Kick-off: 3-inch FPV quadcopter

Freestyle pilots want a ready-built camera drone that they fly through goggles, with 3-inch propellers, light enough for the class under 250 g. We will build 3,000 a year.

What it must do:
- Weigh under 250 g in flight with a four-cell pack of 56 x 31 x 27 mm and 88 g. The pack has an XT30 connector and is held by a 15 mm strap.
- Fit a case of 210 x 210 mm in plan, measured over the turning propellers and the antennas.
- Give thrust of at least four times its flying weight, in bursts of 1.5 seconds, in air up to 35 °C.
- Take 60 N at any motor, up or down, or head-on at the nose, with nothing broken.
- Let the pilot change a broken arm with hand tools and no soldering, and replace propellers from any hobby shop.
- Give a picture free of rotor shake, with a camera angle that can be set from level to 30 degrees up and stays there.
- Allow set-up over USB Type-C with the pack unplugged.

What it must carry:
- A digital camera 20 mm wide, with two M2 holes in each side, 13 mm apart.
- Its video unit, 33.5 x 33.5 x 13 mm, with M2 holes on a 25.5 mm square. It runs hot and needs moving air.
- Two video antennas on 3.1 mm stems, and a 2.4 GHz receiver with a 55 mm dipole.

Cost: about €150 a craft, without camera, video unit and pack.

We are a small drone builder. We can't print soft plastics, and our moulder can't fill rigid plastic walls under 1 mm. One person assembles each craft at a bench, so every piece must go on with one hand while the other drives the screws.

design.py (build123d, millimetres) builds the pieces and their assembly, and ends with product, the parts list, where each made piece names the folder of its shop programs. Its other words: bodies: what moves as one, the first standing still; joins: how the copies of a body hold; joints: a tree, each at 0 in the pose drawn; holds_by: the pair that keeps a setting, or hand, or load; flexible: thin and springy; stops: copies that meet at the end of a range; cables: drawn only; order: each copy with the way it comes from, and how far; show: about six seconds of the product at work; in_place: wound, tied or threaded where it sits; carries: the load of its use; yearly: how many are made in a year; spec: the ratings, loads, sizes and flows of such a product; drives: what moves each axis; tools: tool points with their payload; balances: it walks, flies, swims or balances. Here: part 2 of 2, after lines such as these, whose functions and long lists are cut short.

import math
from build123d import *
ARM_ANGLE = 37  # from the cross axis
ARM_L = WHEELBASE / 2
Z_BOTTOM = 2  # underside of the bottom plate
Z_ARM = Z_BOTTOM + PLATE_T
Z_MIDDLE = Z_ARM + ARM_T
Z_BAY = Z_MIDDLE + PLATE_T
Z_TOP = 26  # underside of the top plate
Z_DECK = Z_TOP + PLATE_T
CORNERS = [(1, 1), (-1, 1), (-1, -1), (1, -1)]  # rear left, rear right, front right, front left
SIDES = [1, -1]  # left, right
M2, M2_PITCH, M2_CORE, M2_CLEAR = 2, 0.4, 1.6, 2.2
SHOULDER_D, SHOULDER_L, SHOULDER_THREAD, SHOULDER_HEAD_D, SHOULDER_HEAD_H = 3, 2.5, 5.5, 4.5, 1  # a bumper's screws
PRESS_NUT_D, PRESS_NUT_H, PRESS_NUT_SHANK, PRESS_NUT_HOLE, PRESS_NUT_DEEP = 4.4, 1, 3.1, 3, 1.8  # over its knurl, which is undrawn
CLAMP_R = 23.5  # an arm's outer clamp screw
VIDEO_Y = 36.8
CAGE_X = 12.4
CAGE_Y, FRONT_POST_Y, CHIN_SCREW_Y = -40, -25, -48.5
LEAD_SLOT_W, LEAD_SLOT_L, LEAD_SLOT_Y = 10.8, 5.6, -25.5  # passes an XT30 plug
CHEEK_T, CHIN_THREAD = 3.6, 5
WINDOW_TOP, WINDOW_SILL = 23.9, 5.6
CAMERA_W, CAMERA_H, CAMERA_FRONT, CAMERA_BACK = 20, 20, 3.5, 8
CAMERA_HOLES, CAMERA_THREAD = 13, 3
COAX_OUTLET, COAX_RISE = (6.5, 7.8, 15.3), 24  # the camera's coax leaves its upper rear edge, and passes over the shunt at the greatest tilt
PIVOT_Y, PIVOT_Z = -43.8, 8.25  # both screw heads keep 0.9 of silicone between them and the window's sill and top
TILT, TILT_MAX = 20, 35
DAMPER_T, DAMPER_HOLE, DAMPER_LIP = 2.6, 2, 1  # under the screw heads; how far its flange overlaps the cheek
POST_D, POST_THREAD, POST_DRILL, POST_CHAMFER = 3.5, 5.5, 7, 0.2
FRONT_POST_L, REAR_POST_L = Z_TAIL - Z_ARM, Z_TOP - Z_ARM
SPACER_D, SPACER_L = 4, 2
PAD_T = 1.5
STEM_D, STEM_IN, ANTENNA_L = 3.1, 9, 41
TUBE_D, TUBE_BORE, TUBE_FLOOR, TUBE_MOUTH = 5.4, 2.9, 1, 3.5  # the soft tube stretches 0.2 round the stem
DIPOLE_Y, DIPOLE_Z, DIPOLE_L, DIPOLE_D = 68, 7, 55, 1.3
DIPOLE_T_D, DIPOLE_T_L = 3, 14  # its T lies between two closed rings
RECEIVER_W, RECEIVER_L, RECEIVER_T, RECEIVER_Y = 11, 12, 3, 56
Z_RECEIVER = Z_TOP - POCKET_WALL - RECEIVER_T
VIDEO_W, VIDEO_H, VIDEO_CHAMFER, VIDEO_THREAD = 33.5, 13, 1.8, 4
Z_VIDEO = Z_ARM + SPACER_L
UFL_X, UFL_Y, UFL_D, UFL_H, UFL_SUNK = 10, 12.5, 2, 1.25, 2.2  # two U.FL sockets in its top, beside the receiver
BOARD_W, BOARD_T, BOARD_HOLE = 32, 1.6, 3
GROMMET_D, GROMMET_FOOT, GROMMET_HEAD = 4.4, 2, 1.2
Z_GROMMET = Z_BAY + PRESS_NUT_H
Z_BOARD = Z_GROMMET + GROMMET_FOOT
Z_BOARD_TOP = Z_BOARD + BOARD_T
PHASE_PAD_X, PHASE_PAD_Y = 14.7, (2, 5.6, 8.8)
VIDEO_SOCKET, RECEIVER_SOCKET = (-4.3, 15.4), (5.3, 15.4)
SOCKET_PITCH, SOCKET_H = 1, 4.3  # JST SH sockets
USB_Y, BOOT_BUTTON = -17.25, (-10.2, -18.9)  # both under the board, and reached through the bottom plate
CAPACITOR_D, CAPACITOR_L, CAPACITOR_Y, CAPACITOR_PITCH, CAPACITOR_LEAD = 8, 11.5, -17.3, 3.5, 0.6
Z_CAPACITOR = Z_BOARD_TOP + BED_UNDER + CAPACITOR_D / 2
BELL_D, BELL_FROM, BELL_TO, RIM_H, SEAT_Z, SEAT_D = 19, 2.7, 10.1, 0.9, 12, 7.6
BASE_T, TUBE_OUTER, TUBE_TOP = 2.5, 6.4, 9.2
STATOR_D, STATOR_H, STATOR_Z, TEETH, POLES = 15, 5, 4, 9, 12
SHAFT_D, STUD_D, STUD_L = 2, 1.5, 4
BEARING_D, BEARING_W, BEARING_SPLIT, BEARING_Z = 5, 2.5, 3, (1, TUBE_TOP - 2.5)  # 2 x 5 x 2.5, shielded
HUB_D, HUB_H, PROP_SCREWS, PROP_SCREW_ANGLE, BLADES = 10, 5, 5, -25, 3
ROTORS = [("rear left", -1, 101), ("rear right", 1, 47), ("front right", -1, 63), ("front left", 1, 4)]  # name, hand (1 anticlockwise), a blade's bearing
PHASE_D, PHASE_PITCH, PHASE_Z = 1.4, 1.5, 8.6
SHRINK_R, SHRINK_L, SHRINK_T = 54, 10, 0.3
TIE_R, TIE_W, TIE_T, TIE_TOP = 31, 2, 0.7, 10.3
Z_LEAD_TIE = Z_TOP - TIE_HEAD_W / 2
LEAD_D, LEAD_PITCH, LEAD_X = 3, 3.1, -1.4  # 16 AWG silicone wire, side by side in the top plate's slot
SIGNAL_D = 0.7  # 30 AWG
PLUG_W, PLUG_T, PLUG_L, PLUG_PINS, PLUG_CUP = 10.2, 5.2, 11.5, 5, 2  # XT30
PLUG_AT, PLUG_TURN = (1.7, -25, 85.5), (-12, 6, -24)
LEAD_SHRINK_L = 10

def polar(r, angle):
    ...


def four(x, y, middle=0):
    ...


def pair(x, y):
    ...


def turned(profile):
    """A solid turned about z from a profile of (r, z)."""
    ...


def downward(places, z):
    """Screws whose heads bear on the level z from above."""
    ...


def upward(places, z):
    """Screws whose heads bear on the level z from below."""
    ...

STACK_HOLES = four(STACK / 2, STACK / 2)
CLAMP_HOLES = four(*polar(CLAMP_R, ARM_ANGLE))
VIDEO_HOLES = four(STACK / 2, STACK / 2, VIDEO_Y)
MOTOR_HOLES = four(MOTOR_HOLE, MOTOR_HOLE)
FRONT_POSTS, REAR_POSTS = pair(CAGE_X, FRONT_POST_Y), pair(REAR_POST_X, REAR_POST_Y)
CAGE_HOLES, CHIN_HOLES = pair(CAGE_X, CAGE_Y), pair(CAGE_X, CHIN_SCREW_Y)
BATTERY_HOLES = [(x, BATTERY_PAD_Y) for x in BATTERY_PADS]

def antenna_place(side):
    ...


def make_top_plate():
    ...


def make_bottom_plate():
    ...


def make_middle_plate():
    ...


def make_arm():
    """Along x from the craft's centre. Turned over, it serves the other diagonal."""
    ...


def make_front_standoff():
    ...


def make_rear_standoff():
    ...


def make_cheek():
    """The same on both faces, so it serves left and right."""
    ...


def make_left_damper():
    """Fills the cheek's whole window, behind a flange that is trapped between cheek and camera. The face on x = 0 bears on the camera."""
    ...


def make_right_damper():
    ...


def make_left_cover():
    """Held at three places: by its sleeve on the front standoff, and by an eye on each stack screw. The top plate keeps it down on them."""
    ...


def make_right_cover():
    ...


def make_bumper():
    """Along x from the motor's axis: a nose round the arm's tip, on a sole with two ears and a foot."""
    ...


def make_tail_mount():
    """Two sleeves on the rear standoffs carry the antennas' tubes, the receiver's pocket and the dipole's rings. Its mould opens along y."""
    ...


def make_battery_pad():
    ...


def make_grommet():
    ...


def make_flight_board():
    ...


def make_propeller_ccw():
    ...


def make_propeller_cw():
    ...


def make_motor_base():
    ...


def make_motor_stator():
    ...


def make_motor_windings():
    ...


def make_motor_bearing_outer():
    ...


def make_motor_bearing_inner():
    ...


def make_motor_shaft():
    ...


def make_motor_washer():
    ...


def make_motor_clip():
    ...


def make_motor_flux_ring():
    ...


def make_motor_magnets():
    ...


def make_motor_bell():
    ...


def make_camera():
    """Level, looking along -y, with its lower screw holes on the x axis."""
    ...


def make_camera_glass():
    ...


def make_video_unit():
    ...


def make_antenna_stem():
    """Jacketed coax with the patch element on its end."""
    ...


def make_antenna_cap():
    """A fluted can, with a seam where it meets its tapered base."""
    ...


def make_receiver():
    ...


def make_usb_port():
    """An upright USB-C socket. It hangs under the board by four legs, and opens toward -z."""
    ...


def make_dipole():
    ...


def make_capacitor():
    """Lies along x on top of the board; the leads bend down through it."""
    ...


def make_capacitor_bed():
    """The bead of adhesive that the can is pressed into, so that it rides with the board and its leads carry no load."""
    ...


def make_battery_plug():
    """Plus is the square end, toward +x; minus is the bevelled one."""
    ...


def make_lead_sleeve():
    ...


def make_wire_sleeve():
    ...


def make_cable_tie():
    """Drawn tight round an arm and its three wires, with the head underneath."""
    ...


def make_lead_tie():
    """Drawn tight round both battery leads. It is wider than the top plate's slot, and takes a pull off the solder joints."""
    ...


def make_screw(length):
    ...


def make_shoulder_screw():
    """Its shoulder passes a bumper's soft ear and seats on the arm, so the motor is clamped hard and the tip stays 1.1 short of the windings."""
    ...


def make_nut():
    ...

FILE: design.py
def make_press_nut():
    shank, flange = PRESS_NUT_SHANK / 2, PRESS_NUT_D / 2
    return turned([(M2 / 2, -PRESS_NUT_DEEP), (shank - 0.2, -PRESS_NUT_DEEP), (shank, 0.2 - PRESS_NUT_DEEP), (shank, 0), (flange, 0), (flange, PRESS_NUT_H), (M2 / 2, PRESS_NUT_H)])


def make_spacer():
    return turned([(M2_CLEAR / 2, 0), (SPACER_D / 2, 0), (SPACER_D / 2, SPACER_L), (M2_CLEAR / 2, SPACER_L)])


# ================================================================ Places

ARM_TURNS = [Rot(0, 0, math.degrees(math.atan2(y, x))) for x, y in four(*polar(1, ARM_ANGLE))]
ARM_PLACES = [turn * (Pos(0, 0, Z_ARM) if sx == sy else Location((0, 0, Z_MIDDLE), (180, 0, 0))) for turn, (sx, sy) in zip(ARM_TURNS, CORNERS)]
TIPS = [turn * Pos(ARM_L, 0, 0) for turn in ARM_TURNS]
MOTORS = [tip * Pos(0, 0, Z_MIDDLE) for tip in TIPS]
PROPS = [Location(motor.position + Vector(0, 0, SEAT_Z), (0, 0, bearing)) for motor, (_, _, bearing) in zip(MOTORS, ROTORS)]
BELLS = [Location(motor.position, (0, 0, bearing + hand * PROP_SCREW_ANGLE)) for motor, (_, hand, bearing) in zip(MOTORS, ROTORS)]
CAMERA = Location((0, PIVOT_Y, PIVOT_Z), (-TILT, 0, 0))
CAMERA_SCREWS = [CAMERA * Location((side * (CAMERA_W / 2 + DAMPER_T), 0, z), (0, side * 90, 0)) for side in SIDES for z in (0, CAMERA_HOLES)]
PLUG = Location(PLUG_AT, PLUG_TURN)

if __name__ == "__main__":
    arm, bumper, cheek, grommet = make_arm(), make_bumper(), make_cheek(), make_grommet()
    front_standoff, rear_standoff = make_front_standoff(), make_rear_standoff()
    propeller_ccw, propeller_cw = make_propeller_ccw(), make_propeller_cw()
    base, stator, windings, shaft = make_motor_base(), make_motor_stator(), make_motor_windings(), make_motor_shaft()
    outer_ring, inner_ring, washer, clip = make_motor_bearing_outer(), make_motor_bearing_inner(), make_motor_washer(), make_motor_clip()
    bell, flux_ring, magnets = make_motor_bell(), make_motor_flux_ring(), make_motor_magnets()
    stem, cap, lead_sleeve, wire_sleeve, tie = make_antenna_stem(), make_antenna_cap(), make_lead_sleeve(), make_wire_sleeve(), make_cable_tie()
    nut, press_nut, spacer, shoulder_screw = make_nut(), make_press_nut(), make_spacer(), make_shoulder_screw()
    screw = {length: make_screw(length) for length in (4, 5, 6, 7, 8, 20)}

    assembly = Compound(children=[
        Location((0, 0, Z_BOTTOM)) * make_bottom_plate(),  # Bottom plate-1
        Location((0, 0, Z_MIDDLE)) * make_middle_plate(),  # Middle plate-1
        Location((0, 0, Z_TOP)) * make_top_plate(),  # Top plate-1
        Location((0, 0, Z_DECK)) * make_battery_pad(),  # Battery pad-1
        *[place * arm for place in ARM_PLACES],  # Arm
        *[tip * bumper for tip in TIPS],  # Bumper
        *[Location((x, y, Z_ARM)) * front_standoff for x, y in FRONT_POSTS],  # Front standoff
        *[Location((x, y, Z_ARM)) * rear_standoff for x, y in REAR_POSTS],  # Rear standoff
        *[Location((side * CAGE_X, 0, 0)) * cheek for side in SIDES],  # Cheek
        Location((CAMERA_W / 2, 0, 0)) * make_left_damper(),  # Left damper-1
        Location((-CAMERA_W / 2, 0, 0)) * make_right_damper(),  # Right damper-1
        Location() * make_left_cover(),  # Left cover-1
        Location() * make_right_cover(),  # Right cover-1
        Location() * make_tail_mount(),  # Tail mount-1
        Location((0, 0, Z_BOARD)) * make_flight_board(),  # Flight board-1
        *[Location((x, y, Z_GROMMET)) * grommet for x, y in STACK_HOLES],  # Grommet
        *[place * propeller_cw for place in PROPS[0::2]],  # Propeller CW
        *[place * propeller_ccw for place in PROPS[1::2]],  # Propeller CCW
        *[place * base for place in MOTORS],  # Motor base
        *[place * stator for place in MOTORS],  # Motor stator
        *[place * windings for place in MOTORS],  # Motor windings
        *[place * Pos(0, 0, z) * outer_ring for z in BEARING_Z for place in MOTORS],  # Motor bearing outer ring
        *[place * Pos(0, 0, z) * inner_ring for z in BEARING_Z for place in BELLS],  # Motor bearing inner ring
        *[place * shaft for place in BELLS],  # Motor shaft
        *[place * washer for place in BELLS],  # Motor washer
        *[place * clip for place in BELLS],  # Motor clip
        *[place * bell for place in BELLS],  # Motor bell
        *[place * flux_ring for place in BELLS],  # Motor flux ring
        *[place * magnets for place in BELLS],  # Motor magnets
        CAMERA * make_camera(),  # Camera-1
        CAMERA * make_camera_glass(),  # Camera lens-1
        Location((0, VIDEO_Y, Z_VIDEO)) * make_video_unit(),  # Video unit-1
        *[antenna_place(side) * stem for side in SIDES],  # Antenna stem
        *[antenna_place(side) * cap for side in SIDES],  # Antenna cap
        Location((0, RECEIVER_Y, Z_RECEIVER)) * make_receiver(),  # Receiver-1
        Location((0, USB_Y, Z_BOARD)) * make_usb_port(),  # USB port-1
        Location((0, DIPOLE_Y, DIPOLE_Z), (0, 90, 0)) * make_dipole(),  # Receiver antenna-1
        Location((0, CAPACITOR_Y, Z_CAPACITOR)) * make_capacitor(),  # Capacitor-1
        Location((0, CAPACITOR_Y, Z_BOARD_TOP)) * make_capacitor_bed(),  # Capacitor bed-1
        PLUG * make_battery_plug(),  # Battery plug-1
        *[PLUG * Pos(x, y) * lead_sleeve for x, y in pair(PLUG_PINS / 2, 0)],  # Lead sleeve
        *[turn * Pos(SHRINK_R, 0, PHASE_Z) * wire_sleeve for turn in ARM_TURNS],  # Wire sleeve
        *[turn * Pos(TIE_R, 0, 0) * tie for turn in ARM_TURNS],  # Cable tie
        Location((LEAD_X, LEAD_SLOT_Y, Z_LEAD_TIE)) * make_lead_tie(),  # Lead tie-1
        *[Location((x, y, Z_BAY)) * press_nut for x, y in STACK_HOLES + CLAMP_HOLES],  # Press nut
        *[Location((x, y, Z_BOARD_TOP + GROMMET_HEAD)) * nut for x, y in STACK_HOLES],  # Stack nut
        *[Location((x, y, Z_ARM)) * spacer for x, y in VIDEO_HOLES],  # Spacer
        *[place * screw[20] for place in upward(STACK_HOLES, Z_BOTTOM)],  # Stack screw
        *[place * screw[8] for place in upward(CLAMP_HOLES, Z_BOTTOM)],  # Arm screw
        *[place * screw[7] for place in upward(VIDEO_HOLES, Z_BOTTOM)],  # Video unit screw
        *[place * screw[6] for place in upward(FRONT_POSTS + REAR_POSTS, Z_BOTTOM)],  # Bottom screw
        *[place * screw[5] for place in upward(CHIN_HOLES, Z_BOTTOM)],  # Chin screw
        *[tip * place * screw[6] for tip in TIPS for place in upward(MOTOR_HOLES[1:3], Z_ARM)],  # Motor screw
        *[tip * place * shoulder_screw for tip in TIPS for place in upward(MOTOR_HOLES[::3], Z_ARM - SHOULDER_L)],  # Bumper screw
        *[place * screw[4] for place in downward(CAGE_HOLES, Z_DECK)],  # Cage screw
        *[place * screw[8] for place in downward(FRONT_POSTS, Z_DECK)],  # Front top screw
        *[place * screw[6] for place in downward(REAR_POSTS, Z_DECK)],  # Rear top screw
        *[place * screw[5] for place in CAMERA_SCREWS],  # Camera screw
        *[hub * place * screw[7] for hub in BELLS for place in downward(pair(PROP_SCREWS / 2, 0), SEAT_Z + HUB_H)],  # Propeller screw
    ])


# ================================================================ Product

def copies(name, *numbers):
    return [f"{name}-{n}" for n in numbers]


def thread(start, end, male=False):
    return {"male": male, "d": M2, "pitch": M2_PITCH, "from": list(start), "to": list(end)}


def button_screw(length, lock="with thread lock"):
    grams = 0.00443 * (8.6 + 2.4 * length)  # the head, and the shank at its thread's mean section
    return {"bought": f"button head socket screw M2x{length}, titanium grade 5, black, {lock}", "material": "titanium", "finish": "#26282c paint", "grams": round(grams, 2),
            "threads": [thread((0, 0, 0), (0, 0, -length), True)]}


def motor_part(material, finish, grams, **more):
    return {"bought": "brushless outrunner motor 1505, 4000 KV, 16.8 V, 17 A, shaft 1.5", "material": material, "finish": finish, "grams": grams, **more}


def bought_propeller(hand):
    return {"bought": f"propeller 3 x 3 inch, three blades, {hand}, balanced, T-mount: bore {STUD_D}, two M2 {PROP_SCREWS} apart", "material": "PC", "finish": "#0c0c0e plastic"}


def made(folder, material, finish, **more):
    return {"folder": folder, "material": material, "finish": finish, **more}


def at(place, *point):
    return [round(v, 3) for v in (place * Pos(*point)).position]


def way(place, *direction):
    return [round(v, 4) for v in (place * Pos(*direction)).position - place.position]


def cable(d, points, finish="black rubber"):
    """points: (place, direction) on the frame, or (body, place, direction)."""
    return {"d": d, "finish": finish, "through": [[*(["frame"] if len(point) == 2 else []), *point] for point in points]}


def phase_wire(corner, k):
    """From the windings along the arm, over its nut, under the cover's skirt and up past the board's edge to a pad on its top."""
    (sx, sy), turn, pad = CORNERS[corner], ARM_TURNS[corner], PHASE_PAD_Y[k]
    across, beside = sx * sy * (k - 1) * PHASE_PITCH, BOARD_W / 2 + PHASE_D / 2 + 0.05
    return cable(PHASE_D, [(at(turn, ARM_L - 6.9, across, PHASE_Z), way(turn, -1, 0, 0)),
                           (at(turn, TIE_R + 6, across, PHASE_Z), way(turn, -1, 0, 0)),
                           (at(turn, TIE_R, across, 9.2), way(turn, -1, 0, 0.3)),
                           (at(turn, CLAMP_R + 1.5, across - sx * sy * 1.2, 11.7), way(turn, -1, -sx * sy * 0.5, 0.2)),
                           ([sx * beside, sy * (pad + 3.2), Z_BOARD_TOP - 0.4], [0, -sy, 1.2]),
                           ([sx * PHASE_PAD_X, sy * pad, Z_BOARD_TOP + PHASE_D / 2], [-sx, -sy * 0.6, -0.3])])


def battery_lead(side, middle):
    pin, in_slot = side * PLUG_PINS / 2, LEAD_X + side * LEAD_PITCH / 2
    return cable(LEAD_D, [([*BATTERY_HOLES[SIDES.index(side)], Z_BOARD_TOP], [0, 0, 1]),
                          ([in_slot, LEAD_SLOT_Y, Z_LEAD_TIE - TIE_W / 2], [0, 0, 1]),
                          ([in_slot, LEAD_SLOT_Y, Z_DECK], [0, 0, 1]),
                          ([middle, LEAD_SLOT_Y - side * 0.5, 55], [0.02 + side * 0.02, 0, 1]),
                          (at(PLUG, pin, 0, -LEAD_SHRINK_L), way(PLUG, 0, 0, 1)),
                          (at(PLUG, pin, 0, -PLUG_CUP), way(PLUG, 0, 0, 1))])


def antenna_lead(side):
    """Its plug is pressed on from above once the tail mount is seated; the lead hangs in a slack loop between the sleeves."""
    place, level = antenna_place(side), Z_VIDEO + VIDEO_H - UFL_SUNK + UFL_H + 0.5
    return cable(1.1, [([side * UFL_X, VIDEO_Y + UFL_Y, level], [-side * 0.3, 1, 0]), ([side * 6.2, 55.8, 16], [-side * 0.6, 0.5, -0.6]), ([side * 2.5, 59.8, 13.4], [-side * 0.3, 1, 0.1]),
                       (at(place, 0, 0, -STEM_IN - TUBE_FLOOR), way(place, 0, 0, 1)), (at(place, 0, 0, -STEM_IN), way(place, 0, 0, 1))])


def video_wire(k, colour):
    x = VIDEO_SOCKET[0] + (k - 2.5) * SOCKET_PITCH
    return cable(SIGNAL_D, [([x, VIDEO_SOCKET[1], Z_BOARD_TOP + SOCKET_H], [0, 0, 1]), ([x, 18.2, 21.8], [0, 1, 0]), ([x, VIDEO_FRONT + 5, Z_VIDEO + VIDEO_H - 1], [0, 1, -0.3])], f"{colour} rubber")


def receiver_wire(k, colour):
    """From its plug on the board, over the video unit, to the receiver's front edge."""
    lane, level = (k - 1.5) * SOCKET_PITCH, Z_RECEIVER + RECEIVER_T / 2
    x = RECEIVER_SOCKET[0] + lane
    return cable(SIGNAL_D, [([x, RECEIVER_SOCKET[1], Z_BOARD_TOP + SOCKET_H], [0, 0, 1]), ([x, VIDEO_FRONT + 1, level - 1], [0, 1, 0]), ([lane, RECEIVER_Y - RECEIVER_L / 2, level], [0, 1, 0])], f"{colour} rubber")


def rotor_copies(n):
    return [*[f"Motor {part}-{n}" for part in ("bell", "flux ring", "magnets", "shaft", "washer", "clip")], *copies("Motor bearing inner ring", n, n + 4),
            f"Propeller {'CW' if n % 2 else 'CCW'}-{(n + 1) // 2}", *copies("Propeller screw", 2 * n - 1, 2 * n)]


def motor_copies(n):
    return [f"Motor base-{n}", f"Motor stator-{n}", f"Motor windings-{n}", *copies("Motor bearing outer ring", n, n + 4), *rotor_copies(n)[:-3]]


def put(names, direction, travel):
    return {"put": names, "from": list(direction), "travel": travel}


UP, DOWN = (0, 0, 1), (0, 0, -1)
FOUR, EIGHT = range(1, 5), range(1, 9)
CARBON_GRADE = "3K twill carbon fibre laminate, T700 in epoxy"  # the sheet that plates and arms are ordered in
CARBON = "phenolic laminate"
CARBON_LOOK, SOFT_LOOK = "#2e2f33 plastic", "#1f2022 plastic"
CAMERA_NAME = "digital FPV camera, 20 mm wide, 1/1.3 inch sensor, fed by its coax"
ANTENNA_NAME = "video antenna 5.8 GHz, circular, on a jacketed coax with U.FL plug"
VIDEO_FRONT = VIDEO_Y - VIDEO_W / 2

product = {
    "name": "3-inch FPV quadcopter",
    "yearly": 3000,
    "pieces": {
        "Bottom plate": made("bottom_plate", CARBON, CARBON_LOOK),
        "Middle plate": made("middle_plate", CARBON, CARBON_LOOK),
        "Top plate": made("top_plate", CARBON, "#45464b plastic"),
        "Arm": made("arm", CARBON, CARBON_LOOK),
        "Battery pad": made("battery_pad", "rubber CR", "#505258 rubber"),
        "Bumper": made("bumper", "TPU", SOFT_LOOK),
        "Front standoff": made("front_standoff", "aluminium 7075-T6", "black anodised", threads=[thread((0, 0, 0), (0, 0, POST_THREAD)), thread((0, 0, FRONT_POST_L), (0, 0, FRONT_POST_L - POST_THREAD))]),
        "Rear standoff": made("rear_standoff", "aluminium 7075-T6", "black anodised", threads=[thread((0, 0, 0), (0, 0, POST_THREAD)), thread((0, 0, REAR_POST_L), (0, 0, REAR_POST_L - POST_THREAD))]),
        "Cheek": made("cheek", "aluminium 7075-T6", "aluminium", threads=[thread((0, CAGE_Y, Z_TOP), (0, CAGE_Y, WINDOW_TOP)), thread((0, CHIN_SCREW_Y, Z_ARM), (0, CHIN_SCREW_Y, Z_ARM + CHIN_THREAD))]),
        "Left damper": made("left_damper", "silicone", "black rubber"),
        "Right damper": made("right_damper", "silicone", "black rubber"),
        "Left cover": made("left_cover", "TPU", SOFT_LOOK),
        "Right cover": made("right_cover", "TPU", SOFT_LOOK),
        "Tail mount": made("tail_mount", "TPU", SOFT_LOOK),
        "Flight board": made("flight_board", "FR4", "black plastic"),
        "Grommet": made("grommet", "silicone", "black rubber"),
        "Propeller CW": bought_propeller("clockwise"),
        "Propeller CCW": bought_propeller("anticlockwise"),
        "Motor base": motor_part("aluminium 7075", "black anodised", 1.0, threads=[thread((x, y, 0), (x, y, BASE_T)) for x, y in MOTOR_HOLES]),
        "Motor stator": motor_part("silicon steel", "dark grey paint", 2.6),
        "Motor windings": motor_part("copper", "#5a2a1c paint", 1.9),
        "Motor bearing outer ring": motor_part("steel", "steel", 0.15),
        "Motor bearing inner ring": motor_part("steel", "steel", 0.06),
        "Motor shaft": motor_part("steel", "steel", 0.35),
        "Motor washer": motor_part("brass", "brass", 0.01),
        "Motor clip": motor_part("steel", "blackened steel", 0.02),
        "Motor bell": motor_part("aluminium 7075", "black anodised", 0.55, threads=[thread((x, y, SEAT_Z), (x, y, TUBE_TOP + 0.3)) for x, y in pair(PROP_SCREWS / 2, 0)]),
        "Motor flux ring": motor_part("steel", "#26272b paint", 2.3),
        "Motor magnets": motor_part("neodymium", "nickel", 2.0),
        "Camera": {"bought": CAMERA_NAME, "material": "aluminium and plastic", "finish": "#3a3c42 plastic", "grams": 14,
                   "threads": [thread((side * CAMERA_W / 2, 0, z), (side * (CAMERA_W / 2 - CAMERA_THREAD), 0, z)) for side in SIDES for z in (0, CAMERA_HOLES)]},
        "Camera lens": {"bought": CAMERA_NAME, "material": "glass", "finish": "#050607 plastic", "grams": 1},
        "Video unit": {"bought": "digital video transmitter 5.8 GHz, 7.4 to 26.4 V, 8 W, finned metal case 33.5 x 33.5 x 13", "material": "aluminium", "finish": "#2a2b2f paint", "grams": 17,
                       "threads": [thread((x, y, 0), (x, y, VIDEO_THREAD)) for x, y in STACK_HOLES]},
        "Antenna stem": {"bought": ANTENNA_NAME, "material": "coaxial cable", "finish": "#26282c plastic", "grams": 1.2},
        "Antenna cap": {"bought": ANTENNA_NAME, "material": "ABS", "finish": "#26282c plastic", "grams": 0.8},
        "Receiver": {"bought": "radio receiver 2.4 GHz, 5 V, 0.1 A, in heat-shrink, with JST SH lead", "material": "FR4", "finish": "black plastic", "grams": 0.7},
        "USB port": {"bought": "USB-C socket, upright, 24 pins, 9.25 high, with four soldered legs", "material": "stainless steel and LCP", "finish": "nickel", "grams": 0.7},
        "Receiver antenna": {"bought": "T dipole antenna 2.4 GHz", "material": "coaxial cable", "finish": "black rubber", "grams": 0.6, "flexible": True},
        "Capacitor": {"bought": "electrolytic capacitor 330 uF 25 V, low ESR, 8 x 11.5", "material": "aluminium", "finish": "black plastic", "grams": 1.1},
        "Capacitor bed": {"bought": "neutral-cure silicone adhesive, a bead of 0.05 ml", "material": "silicone", "finish": "black rubber"},
        "Battery plug": {"bought": "XT30 plug, male, 30 A", "material": "PA and brass", "finish": "#26282c plastic", "grams": 1},
        "Lead sleeve": {"bought": "heat-shrink sleeve 4.8, 10 long", "material": "polyolefin", "finish": "black rubber", "grams": 0.05, "flexible": True},
        "Wire sleeve": {"bought": "heat-shrink sleeve 6.4, 10 long", "material": "polyolefin", "finish": "black rubber", "grams": 0.06, "flexible": True},
        "Cable tie": {"bought": "cable tie 2 x 80, nylon, black", "material": "pa66", "finish": "black plastic", "grams": 0.1, "flexible": True},
        "Lead tie": {"bought": "cable tie 2 x 80, nylon, black", "material": "pa66", "finish": "black plastic", "grams": 0.1, "flexible": True},
        "Press nut": {"bought": "knurled press nut M2 for 2 mm carbon plate", "material": "steel", "finish": "zinc steel", "threads": [thread((0, 0, -PRESS_NUT_DEEP), (0, 0, PRESS_NUT_H))]},
        "Stack nut": {"bought": "ISO10511 M2"},
        "Spacer": {"bought": f"nylon spacer M2 x {SPACER_L}, outside {SPACER_D}, self-adhesive", "material": "PA6", "finish": "black plastic"},
        "Stack screw": button_screw(20),
        "Arm screw": button_screw(8),
        "Video unit screw": button_screw(7),
        "Bottom screw": button_screw(6),
        "Chin screw": button_screw(5),
        "Motor screw": button_screw(6),
        "Bumper screw": {"bought": f"low head shoulder screw M2x{SHOULDER_THREAD}, shoulder {SHOULDER_D} x {SHOULDER_L}, with thread lock", "material": "steel", "finish": "blackened steel",
                         "threads": [thread((0, 0, -SHOULDER_L), (0, 0, -SHOULDER_L - SHOULDER_THREAD), True)]},
        "Cage screw": button_screw(4),
        "Front top screw": button_screw(8),
        "Rear top screw": button_screw(6),
        "Camera screw": button_screw(5),
        "Propeller screw": button_screw(7, "dry"),  # thread lock would craze the polycarbonate hub
    },
    "bodies": {"frame": ["Bottom plate-1"],
               **{f"{name} rotor": rotor_copies(n) for n, (name, _, _) in zip(FOUR, ROTORS)},
               "camera": ["Camera-1", "Camera lens-1", *copies("Camera screw", *FOUR)]},
    "joins": [*[[name, "Middle plate-1", "press"] for name in copies("Press nut", *EIGHT)],
              *[[name, "Tail mount-1", "press"] for name in [*copies("Antenna stem", 1, 2), "Receiver-1"]],
              *[[name, "Battery plug-1", "crimp"] for name in copies("Lead sleeve", 1, 2)],  # shrunk on by heat
              *[[f"Cable tie-{n}", f"Arm-{n}", "tie"] for n in FOUR],
              ["Battery pad-1", "Top plate-1", "glue"],  # the sheet has an adhesive back
              *[[name, "Video unit-1", "glue"] for name in copies("Spacer", *FOUR)],
              *[["Capacitor bed-1", name, "glue"] for name in ("Capacitor-1", "Flight board-1")],
              *[[name, "Flight board-1", "solder"] for name in ("Capacitor-1", "USB port-1")]],
    "joints": [*[{"name": f"{name} rotor", "type": "hinge", "on": "frame", "moves": f"{name} rotor", "at": at(motor, 0, 0, STATOR_Z + STATOR_H / 2), "axis": [0, 0, hand]}
                 for motor, (name, hand, _) in zip(MOTORS, ROTORS)],
               {"name": "camera tilt", "type": "hinge", "on": "frame", "moves": "camera", "at": [0, PIVOT_Y, PIVOT_Z], "axis": [-1, 0, 0], "range": [-TILT, TILT_MAX - TILT],
                "holds_by": ["Left damper-1", "Camera-1"]}],
    "stops": [{"joint": "camera tilt", "at": end, "between": ["Camera screw-2", "Left damper-1"]} for end in (-TILT, TILT_MAX - TILT)],
    # 4000 rpm/V give 2.4 mN m an ampere: 6.5 A rated, 13 A at the peak, which turns the propeller at 34,000 rpm for 3.2 N; 40,000 rpm in fast flight.
    # With 0.2 ohm in the loop the peak takes 8.5 + 2.6 = 11.1 V, and the controller caps each bridge's output there, whatever the pack's voltage.
    "drives": [{"joint": f"{name} rotor", "by": [f"Motor stator-{n}", f"Motor magnets-{n}"], "rated": 0.015, "peak": 0.03, "speed": 240000, "brake": False} for n, (name, _, _) in zip(FOUR, ROTORS)],
    "tools": [{"on": "Battery pad-1", "at": [0, 5.5, Z_DECK + PAD_T + 13.5], "payload_kg": 0.088}],  # a four-cell 650 mAh pack, 56 x 31 x 27, whose strap runs through the middle slots
    "balances": True,
    # Rails: VBAT, 14.8 to 16.8 V from the pack through the XT30 plug, two 16 AWG leads and a shunt of 0.5 milliohm; the capacitor and a surge diode lie across it.
    #        All four motors at their peak draw 4 x 13 A x 11.1 V / 14.8 V = 39 A. The controller reads the shunt, allows 40 A for two seconds and 26 A after that, and counts the charge.
    #        10 V, 0.1 A, from a regulator, for the gate drivers. 5 V, 1.5 A, from the step-down converter.
    #        4.6 V, 0.5 A, through a diode each from the 5 V rail or from USB. From it 3.3 V, for the processors and sensors.
    # Motors: one three-phase bridge of 35 A transistors each on the flight board, 6.5 A lasting and 15 A in bursts, on three 24 AWG wires that are soldered from above.
    #         It reads the rotor's place from the back EMF, brakes it, and shuts off when the rotor is blocked.
    # Video unit: VBAT, 0.6 A, and a serial link on the six-wire lead. It feeds the camera by its coax, and each antenna by a coax.
    # Receiver: 4.6 V, 0.1 A, and a serial link on the four-wire lead and its plug, with a coax to its dipole. Gyro and barometer are on the board.
    # USB port: under the board, beside the boot button. It feeds controller and receiver with the pack off, so that bridges and video unit stay dead while the craft is set up.
    #           A TVS array beside the socket guards its data pair.
    # Stop: the radio's disarm switch and the failsafe shut all bridges; pulling the plug cuts the supply. Such craft have no fuse.
    "cables": [
        *[phase_wire(corner, k) for corner in range(4) for k in range(3)],
        battery_lead(1, 0.8),
        battery_lead(-1, -4),
        *[antenna_lead(side) for side in SIDES],
        cable(1.4, [("camera", at(CAMERA, *COAX_OUTLET), way(CAMERA, 0, *polar(1, COAX_RISE))), ([8.4, -15.5, 21.3], [-0.15, 1, 0.1]),
                    ([-1.5, -2, 20], [0, 1, -0.1]), ([9.3, 12, 17.5], [0.15, 1, -0.15]), ([9.6, VIDEO_FRONT, Z_VIDEO + 10], [0, 1, 0])]),  # its bow over the board pays out as the camera is levelled
        *[video_wire(k, colour) for k, colour in enumerate(("red", "black", "white", "grey", "brown", "yellow"))],
        *[receiver_wire(k, colour) for k, colour in enumerate(("black", "red", "white", "yellow"))],
        cable(0.8, [([0, RECEIVER_Y + 4, Z_RECEIVER], [0, 0, -1]), ([0, 60.5, 14], [0, 0.15, -1]), ([0, DIPOLE_Y - DIPOLE_T_D / 2, DIPOLE_Z], [0, 1, 0])]),
    ],
    # The sandwich is built upside down in a nest whose pins pass the middle plate's window and the arms' motor holes, so plates, arms and screws all come from one side.
    # Each later piece is held by one hand while the other drives its screws.
    "order": [
        {"put": ["Middle plate-1"]},
        put(copies("Press nut", *EIGHT), UP, 6),
        *[put([name], DOWN, 10) for name in copies("Arm", *FOUR)],
        put(["Bottom plate-1"], DOWN, 10),
        put(copies("Arm screw", *FOUR) + copies("Stack screw", *FOUR), DOWN, 24),
        *[step for n in FOUR for step in (put(motor_copies(n), UP, 10), put(copies("Motor screw", 2 * n - 1, 2 * n), DOWN, 12),
                                          put([f"Bumper-{n}"], DOWN, 10), put(copies("Bumper screw", 2 * n - 1, 2 * n), DOWN, 12))],
        {"put": copies("Wire sleeve", *FOUR), "in_place": "threaded"},
        {"group": "board", "steps": [{"put": ["Flight board-1"]}, put(["USB port-1"], DOWN, 5), put(["Capacitor bed-1"], UP, 5), put(["Capacitor-1"], UP, 10), put(copies("Grommet", *FOUR), DOWN, 8)]},
        put(["@board"], UP, 20),
        put(copies("Stack nut", *FOUR), UP, 8),
        {"group": "plug", "steps": [{"put": ["Battery plug-1"]}, put(copies("Lead sleeve", 1, 2), way(PLUG, 0, 0, -1), 5)]},
        put(["@plug"], UP, 10),
        {"put": [*copies("Cable tie", *FOUR), "Lead tie-1"], "in_place": "tied"},
        {"group": "video", "steps": [{"put": ["Video unit-1"]}, put(copies("Spacer", *FOUR), DOWN, 5)]},
        put(["@video"], UP, 20),
        put(copies("Video unit screw", *FOUR), DOWN, 12),
        *[step for n, name in zip(FOUR, copies("Front standoff", 1, 2) + copies("Rear standoff", 1, 2)) for step in (put([name], UP, 25), put([f"Bottom screw-{n}"], DOWN, 10))],
        put(["Left cover-1", "Right cover-1"], UP, 30),
        {"group": "tail", "steps": [{"put": ["Tail mount-1"]},
                                    *[put([f"Antenna stem-{n}", f"Antenna cap-{n}"], way(antenna_place(side), 0, 0, 1), 15) for n, side in zip(FOUR, SIDES)],
                                    {"put": ["Receiver antenna-1"], "in_place": "threaded"}, put(["Receiver-1"], (0, -1, 0), 14)]},
        put(["@tail"], UP, 30),
        {"group": "cage", "steps": [{"put": ["Camera-1", "Camera lens-1"]},
                                    put(["Left damper-1"], (1, 0, 0), 10), put(["Cheek-1"], (1, 0, 0), 10), put(copies("Camera screw", 1, 2), (1, 0, 0), 10),
                                    put(["Right damper-1"], (-1, 0, 0), 10), put(["Cheek-2"], (-1, 0, 0), 10), put(copies("Camera screw", 3, 4), (-1, 0, 0), 10)]},
        put(["@cage"], UP, 35),
        put(copies("Chin screw", 1, 2), DOWN, 10),
        put(["Top plate-1"], UP, 10),  # the plug is led through its slot first
        put(copies("Cage screw", 1, 2) + copies("Front top screw", 1, 2) + copies("Rear top screw", 1, 2), UP, 12),
        put(["Battery pad-1"], UP, 10),
        put(copies("Propeller CW", 1, 2) + copies("Propeller CCW", 1, 2), UP, 12),
        put(copies("Propeller screw", *EIGHT), UP, 10),
    ],
    "show": [{"move": {"camera tilt": -TILT}, "seconds": 0.7},
             {"move": {"camera tilt": TILT_MAX - TILT}, "seconds": 0.8},
             *[{"move": {f"{name} rotor": 360 * turns for (name, _, _), turns in zip(ROTORS, step)}, "seconds": 1.5, "steady": True} for step in ((3, 3, 3, 3), (9, 9, 7, 7), (16, 13, 14, 11))]],
    "carries": [{"on": ["Battery pad-1"], "newtons": 5}],  # the pack at full thrust
    "spec": {"grams": 166, "volts": 16.8},
}
